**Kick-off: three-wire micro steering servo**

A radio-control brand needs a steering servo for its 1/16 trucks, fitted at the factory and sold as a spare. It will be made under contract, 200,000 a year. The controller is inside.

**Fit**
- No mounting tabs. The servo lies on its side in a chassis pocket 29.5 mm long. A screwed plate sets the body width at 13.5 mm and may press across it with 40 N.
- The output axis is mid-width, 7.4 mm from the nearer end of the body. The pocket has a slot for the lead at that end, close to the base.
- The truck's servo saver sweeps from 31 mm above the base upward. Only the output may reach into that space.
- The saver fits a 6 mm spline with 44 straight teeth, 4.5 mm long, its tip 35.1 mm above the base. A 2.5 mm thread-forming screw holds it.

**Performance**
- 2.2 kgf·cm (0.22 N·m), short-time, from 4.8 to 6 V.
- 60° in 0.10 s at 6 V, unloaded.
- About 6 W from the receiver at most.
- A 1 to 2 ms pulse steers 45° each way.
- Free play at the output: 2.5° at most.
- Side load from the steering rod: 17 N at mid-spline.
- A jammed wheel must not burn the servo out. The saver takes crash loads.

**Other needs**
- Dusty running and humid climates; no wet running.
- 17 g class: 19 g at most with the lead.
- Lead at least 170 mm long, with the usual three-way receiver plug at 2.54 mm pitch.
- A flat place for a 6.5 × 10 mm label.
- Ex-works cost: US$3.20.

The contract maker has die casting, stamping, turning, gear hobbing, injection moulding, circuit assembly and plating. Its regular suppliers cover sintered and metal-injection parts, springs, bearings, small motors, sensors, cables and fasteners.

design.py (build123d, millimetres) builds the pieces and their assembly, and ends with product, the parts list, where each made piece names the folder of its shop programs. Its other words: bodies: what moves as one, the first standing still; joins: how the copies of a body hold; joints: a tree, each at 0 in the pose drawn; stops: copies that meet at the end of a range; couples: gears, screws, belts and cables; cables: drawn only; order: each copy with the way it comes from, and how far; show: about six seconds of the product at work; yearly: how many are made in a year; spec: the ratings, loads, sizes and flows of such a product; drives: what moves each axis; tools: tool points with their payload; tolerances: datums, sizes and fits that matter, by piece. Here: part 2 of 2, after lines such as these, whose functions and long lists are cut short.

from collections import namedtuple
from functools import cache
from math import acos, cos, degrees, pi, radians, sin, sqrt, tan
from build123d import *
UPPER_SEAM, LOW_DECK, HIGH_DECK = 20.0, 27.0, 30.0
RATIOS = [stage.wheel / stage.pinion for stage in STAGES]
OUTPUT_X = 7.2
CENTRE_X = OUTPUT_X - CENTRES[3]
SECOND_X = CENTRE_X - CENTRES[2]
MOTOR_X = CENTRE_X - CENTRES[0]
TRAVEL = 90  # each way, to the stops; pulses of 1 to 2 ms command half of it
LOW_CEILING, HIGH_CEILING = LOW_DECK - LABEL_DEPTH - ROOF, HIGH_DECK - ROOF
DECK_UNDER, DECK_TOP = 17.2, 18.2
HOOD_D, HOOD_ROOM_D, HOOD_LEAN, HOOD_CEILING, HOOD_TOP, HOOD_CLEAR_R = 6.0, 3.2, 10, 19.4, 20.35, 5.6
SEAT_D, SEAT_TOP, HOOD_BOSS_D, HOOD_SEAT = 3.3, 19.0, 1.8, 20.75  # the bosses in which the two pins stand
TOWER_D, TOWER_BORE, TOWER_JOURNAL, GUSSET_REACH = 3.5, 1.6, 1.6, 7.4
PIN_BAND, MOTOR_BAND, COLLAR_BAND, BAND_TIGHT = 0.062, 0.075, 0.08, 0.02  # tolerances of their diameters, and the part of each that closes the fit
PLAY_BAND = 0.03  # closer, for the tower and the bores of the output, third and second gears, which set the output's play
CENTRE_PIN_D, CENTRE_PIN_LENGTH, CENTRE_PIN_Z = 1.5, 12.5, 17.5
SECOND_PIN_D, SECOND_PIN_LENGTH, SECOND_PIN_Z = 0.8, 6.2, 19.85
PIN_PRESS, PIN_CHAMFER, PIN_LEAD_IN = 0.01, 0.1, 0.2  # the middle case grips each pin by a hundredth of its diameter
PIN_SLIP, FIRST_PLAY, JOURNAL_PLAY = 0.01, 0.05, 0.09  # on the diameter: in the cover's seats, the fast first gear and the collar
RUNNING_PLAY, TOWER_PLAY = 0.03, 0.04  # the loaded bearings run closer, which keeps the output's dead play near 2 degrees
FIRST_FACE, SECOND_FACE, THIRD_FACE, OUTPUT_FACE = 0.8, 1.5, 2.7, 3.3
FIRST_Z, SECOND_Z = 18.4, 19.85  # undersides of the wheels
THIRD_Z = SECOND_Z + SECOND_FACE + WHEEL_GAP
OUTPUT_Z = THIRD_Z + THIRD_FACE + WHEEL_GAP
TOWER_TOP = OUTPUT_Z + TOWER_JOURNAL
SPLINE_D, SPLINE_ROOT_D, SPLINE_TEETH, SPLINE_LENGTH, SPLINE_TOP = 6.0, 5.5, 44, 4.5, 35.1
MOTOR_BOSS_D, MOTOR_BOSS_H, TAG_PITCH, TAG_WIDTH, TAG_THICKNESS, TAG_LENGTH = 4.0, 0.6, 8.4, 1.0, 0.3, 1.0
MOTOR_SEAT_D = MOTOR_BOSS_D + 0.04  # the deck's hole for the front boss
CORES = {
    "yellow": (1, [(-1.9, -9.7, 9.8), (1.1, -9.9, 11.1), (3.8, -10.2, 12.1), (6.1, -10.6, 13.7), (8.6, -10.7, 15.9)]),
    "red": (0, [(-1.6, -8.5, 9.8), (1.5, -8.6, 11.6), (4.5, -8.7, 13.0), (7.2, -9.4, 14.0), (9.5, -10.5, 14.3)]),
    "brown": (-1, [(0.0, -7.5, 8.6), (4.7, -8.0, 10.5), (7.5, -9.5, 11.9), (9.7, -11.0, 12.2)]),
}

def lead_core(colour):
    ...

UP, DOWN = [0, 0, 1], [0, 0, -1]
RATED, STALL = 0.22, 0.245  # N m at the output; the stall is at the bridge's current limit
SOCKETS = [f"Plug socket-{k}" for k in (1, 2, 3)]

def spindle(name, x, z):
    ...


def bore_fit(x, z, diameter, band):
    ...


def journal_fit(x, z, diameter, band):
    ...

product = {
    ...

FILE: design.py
    "joints": [
        {**spindle("output", OUTPUT_X, HIGH_DECK), "range": [-TRAVEL, TRAVEL]},
        spindle("third gear", CENTRE_X, THIRD_Z),
        spindle("second gear", SECOND_X, HOOD_SEAT),
        spindle("first gear", CENTRE_X, SEAT_TOP),
        spindle("rotor", MOTOR_X, DECK_UNDER),
    ],
    "stops": [{"joint": "output", "at": end, "between": ["Output gear-1", "Gear cover-1"]} for end in (-TRAVEL, TRAVEL)],
    # Teeth and pins run in about 0.1 g of silicone grease, which is not drawn
    "couples": [
        {"follows": "third gear", "drive": "output", "ratio": -RATIOS[3], "between": ["Third gear-1", "Output gear-1"]},
        {"follows": "second gear", "drive": "third gear", "ratio": -RATIOS[2], "between": ["Second gear-1", "Third gear-1"]},
        {"follows": "first gear", "drive": "second gear", "ratio": -RATIOS[1], "between": ["First gear-1", "Second gear-1"]},
        {"follows": "rotor", "drive": "first gear", "ratio": -RATIOS[0], "between": ["Motor pinion-1", "First gear-1"]},
    ],
    # The bridge limits the motor to 1 A, which 4.8 V already drive through winding, bridge and lead (4.65 ohms).
    # So from 4.8 to 6 V the stall is 2 mN m x 203 x 0.88 a stage = 0.245 N m, and the rated torque takes 0.9 A. Unloaded, 60 degrees take 0.10 s at 6 V.
    "drives": [{"joint": "output", "by": ["Motor-1", "Motor rotor-1"], "rated": RATED, "peak": STALL, "speed": 600, "brake": False}],
    "tools": [{"on": "Output gear-1", "at": [OUTPUT_X, 0, SPLINE_TOP], "payload_kg": 2.2}],
    # Rail +6V: 4.8 to 6 V from the receiver, 1 A at most, by the red and brown cores to J1.
    # Rail +3V3: regulator U3, 5 mA, for the controller U1, the bridge's reference and the potentiometer.
    # Motor: bridge U2 (3.7 A, limited to 1 A by R3), by its two tags, soldered into the board.
    # Potentiometer: its three leads, soldered into the pads RV1; its wiper goes to U1's converter.
    # Command: the yellow core through the divider R1, R2 to U1's pin RA1.
    # U1 is bought programmed. It closes the loop, brakes the output before each stop, lets the bridge sleep when the pulses end,
    # and cuts the drive to a third after 2 s of stall. Its program is no piece, and is left out
    "cables": [lead_core(colour) for colour in CORES],
    "order": [
        {"put": ["Middle case-1"]},
        {"put": ["Centre pin-1", "Second pin-1"], "from": UP, "travel": 10},
        {"put": ["Potentiometer-1", "Potentiometer shaft-1"], "from": DOWN, "travel": 28},
        {"put": ["Potentiometer screw-1", "Potentiometer screw-2"], "from": DOWN, "travel": 17},
        {"group": "drive", "steps": [
            {"put": ["Motor-1", "Motor rotor-1"]},
            {"put": ["Motor pinion-1"], "from": UP, "travel": 3},
        ]},
        {"put": ["@drive"], "from": DOWN, "travel": 19},
        {"put": ["First gear-1"], "from": UP, "travel": 13},
        {"put": ["Second gear-1"], "from": UP, "travel": 11},
        {"put": ["Third gear-1"], "from": UP, "travel": 9},
        # The bay is still open, so an anvil backs the potentiometer while the output gear is pressed on
        {"put": ["Output gear-1"], "from": UP, "travel": 7},
        {"put": ["Gear cover-1"], "from": UP, "travel": 17},
        # The board comes with its lead and plug; it goes over peg, tags and leads, and is soldered from below
        {"put": ["Control board-1"], "from": DOWN, "travel": 5},
        {"put": ["Plug housing-1", *SOCKETS], "from": [0, -1, 0], "travel": 10},
        {"put": ["Bottom cover-1"], "from": DOWN, "travel": 6},
        {"put": [f"Case screw-{k}" for k in (1, 2, 3, 4)], "from": DOWN, "travel": 25},
    ],
    "show": [
        {"move": {"output": 45}, "seconds": 0.8},
        {"move": {"output": -45}, "seconds": 1.2},
        {"move": {"output": TRAVEL}, "seconds": 1.4},
        {"move": {"output": -TRAVEL}, "seconds": 1.6},
        {"move": {"output": 0}, "seconds": 1.0},
    ],
    # The fits that set the centres of the gears are held closer than the rest of the mouldings
    "tolerances": {
        "Middle case": {"features": [
            bore_fit(CENTRE_X, DECK_TOP, CENTRE_PIN_D * (1 - PIN_PRESS), PIN_BAND),
            bore_fit(SECOND_X, HOOD_TOP, SECOND_PIN_D * (1 - PIN_PRESS), PIN_BAND),
            bore_fit(MOTOR_X, DECK_UNDER + MOTOR_BOSS_H, MOTOR_SEAT_D, MOTOR_BAND),
            journal_fit(OUTPUT_X, TOWER_TOP - TOWER_JOURNAL / 2, TOWER_D, PLAY_BAND),
        ]},
        "Gear cover": {"features": [
            bore_fit(CENTRE_X, HIGH_CEILING, CENTRE_PIN_D + PIN_SLIP, PIN_BAND),
            bore_fit(SECOND_X, LOW_CEILING, SECOND_PIN_D + PIN_SLIP, PIN_BAND),
            bore_fit(OUTPUT_X, HIGH_DECK, SPLINE_D + JOURNAL_PLAY, COLLAR_BAND),
        ]},
        "Output gear": {"features": [
            bore_fit(0, TOWER_JOURNAL / 2, TOWER_D + TOWER_PLAY, PLAY_BAND),
            journal_fit(0, HIGH_DECK - OUTPUT_Z, SPLINE_D, COLLAR_BAND),
        ]},
        "Third gear": {"features": [bore_fit(0, THIRD_FACE, CENTRE_PIN_D + RUNNING_PLAY, PLAY_BAND)]},
        "Second gear": {"features": [bore_fit(0, SECOND_FACE, SECOND_PIN_D + RUNNING_PLAY, PLAY_BAND)]},
        "First gear": {"features": [bore_fit(0, SECOND_Z - FIRST_Z, CENTRE_PIN_D + FIRST_PLAY, PIN_BAND)]},
    },
    "spec": {
        "grams": 16.5,
        "volts": 6, "watts": 6,
        "loads": [{"joint": "output", "newton_metres": STALL}, {"on": "Output gear-1", "newtons": 17, "way": [0, 1, 0], "at": [OUTPUT_X, 0, SPLINE_TOP - SPLINE_LENGTH / 2]}],
    },
}
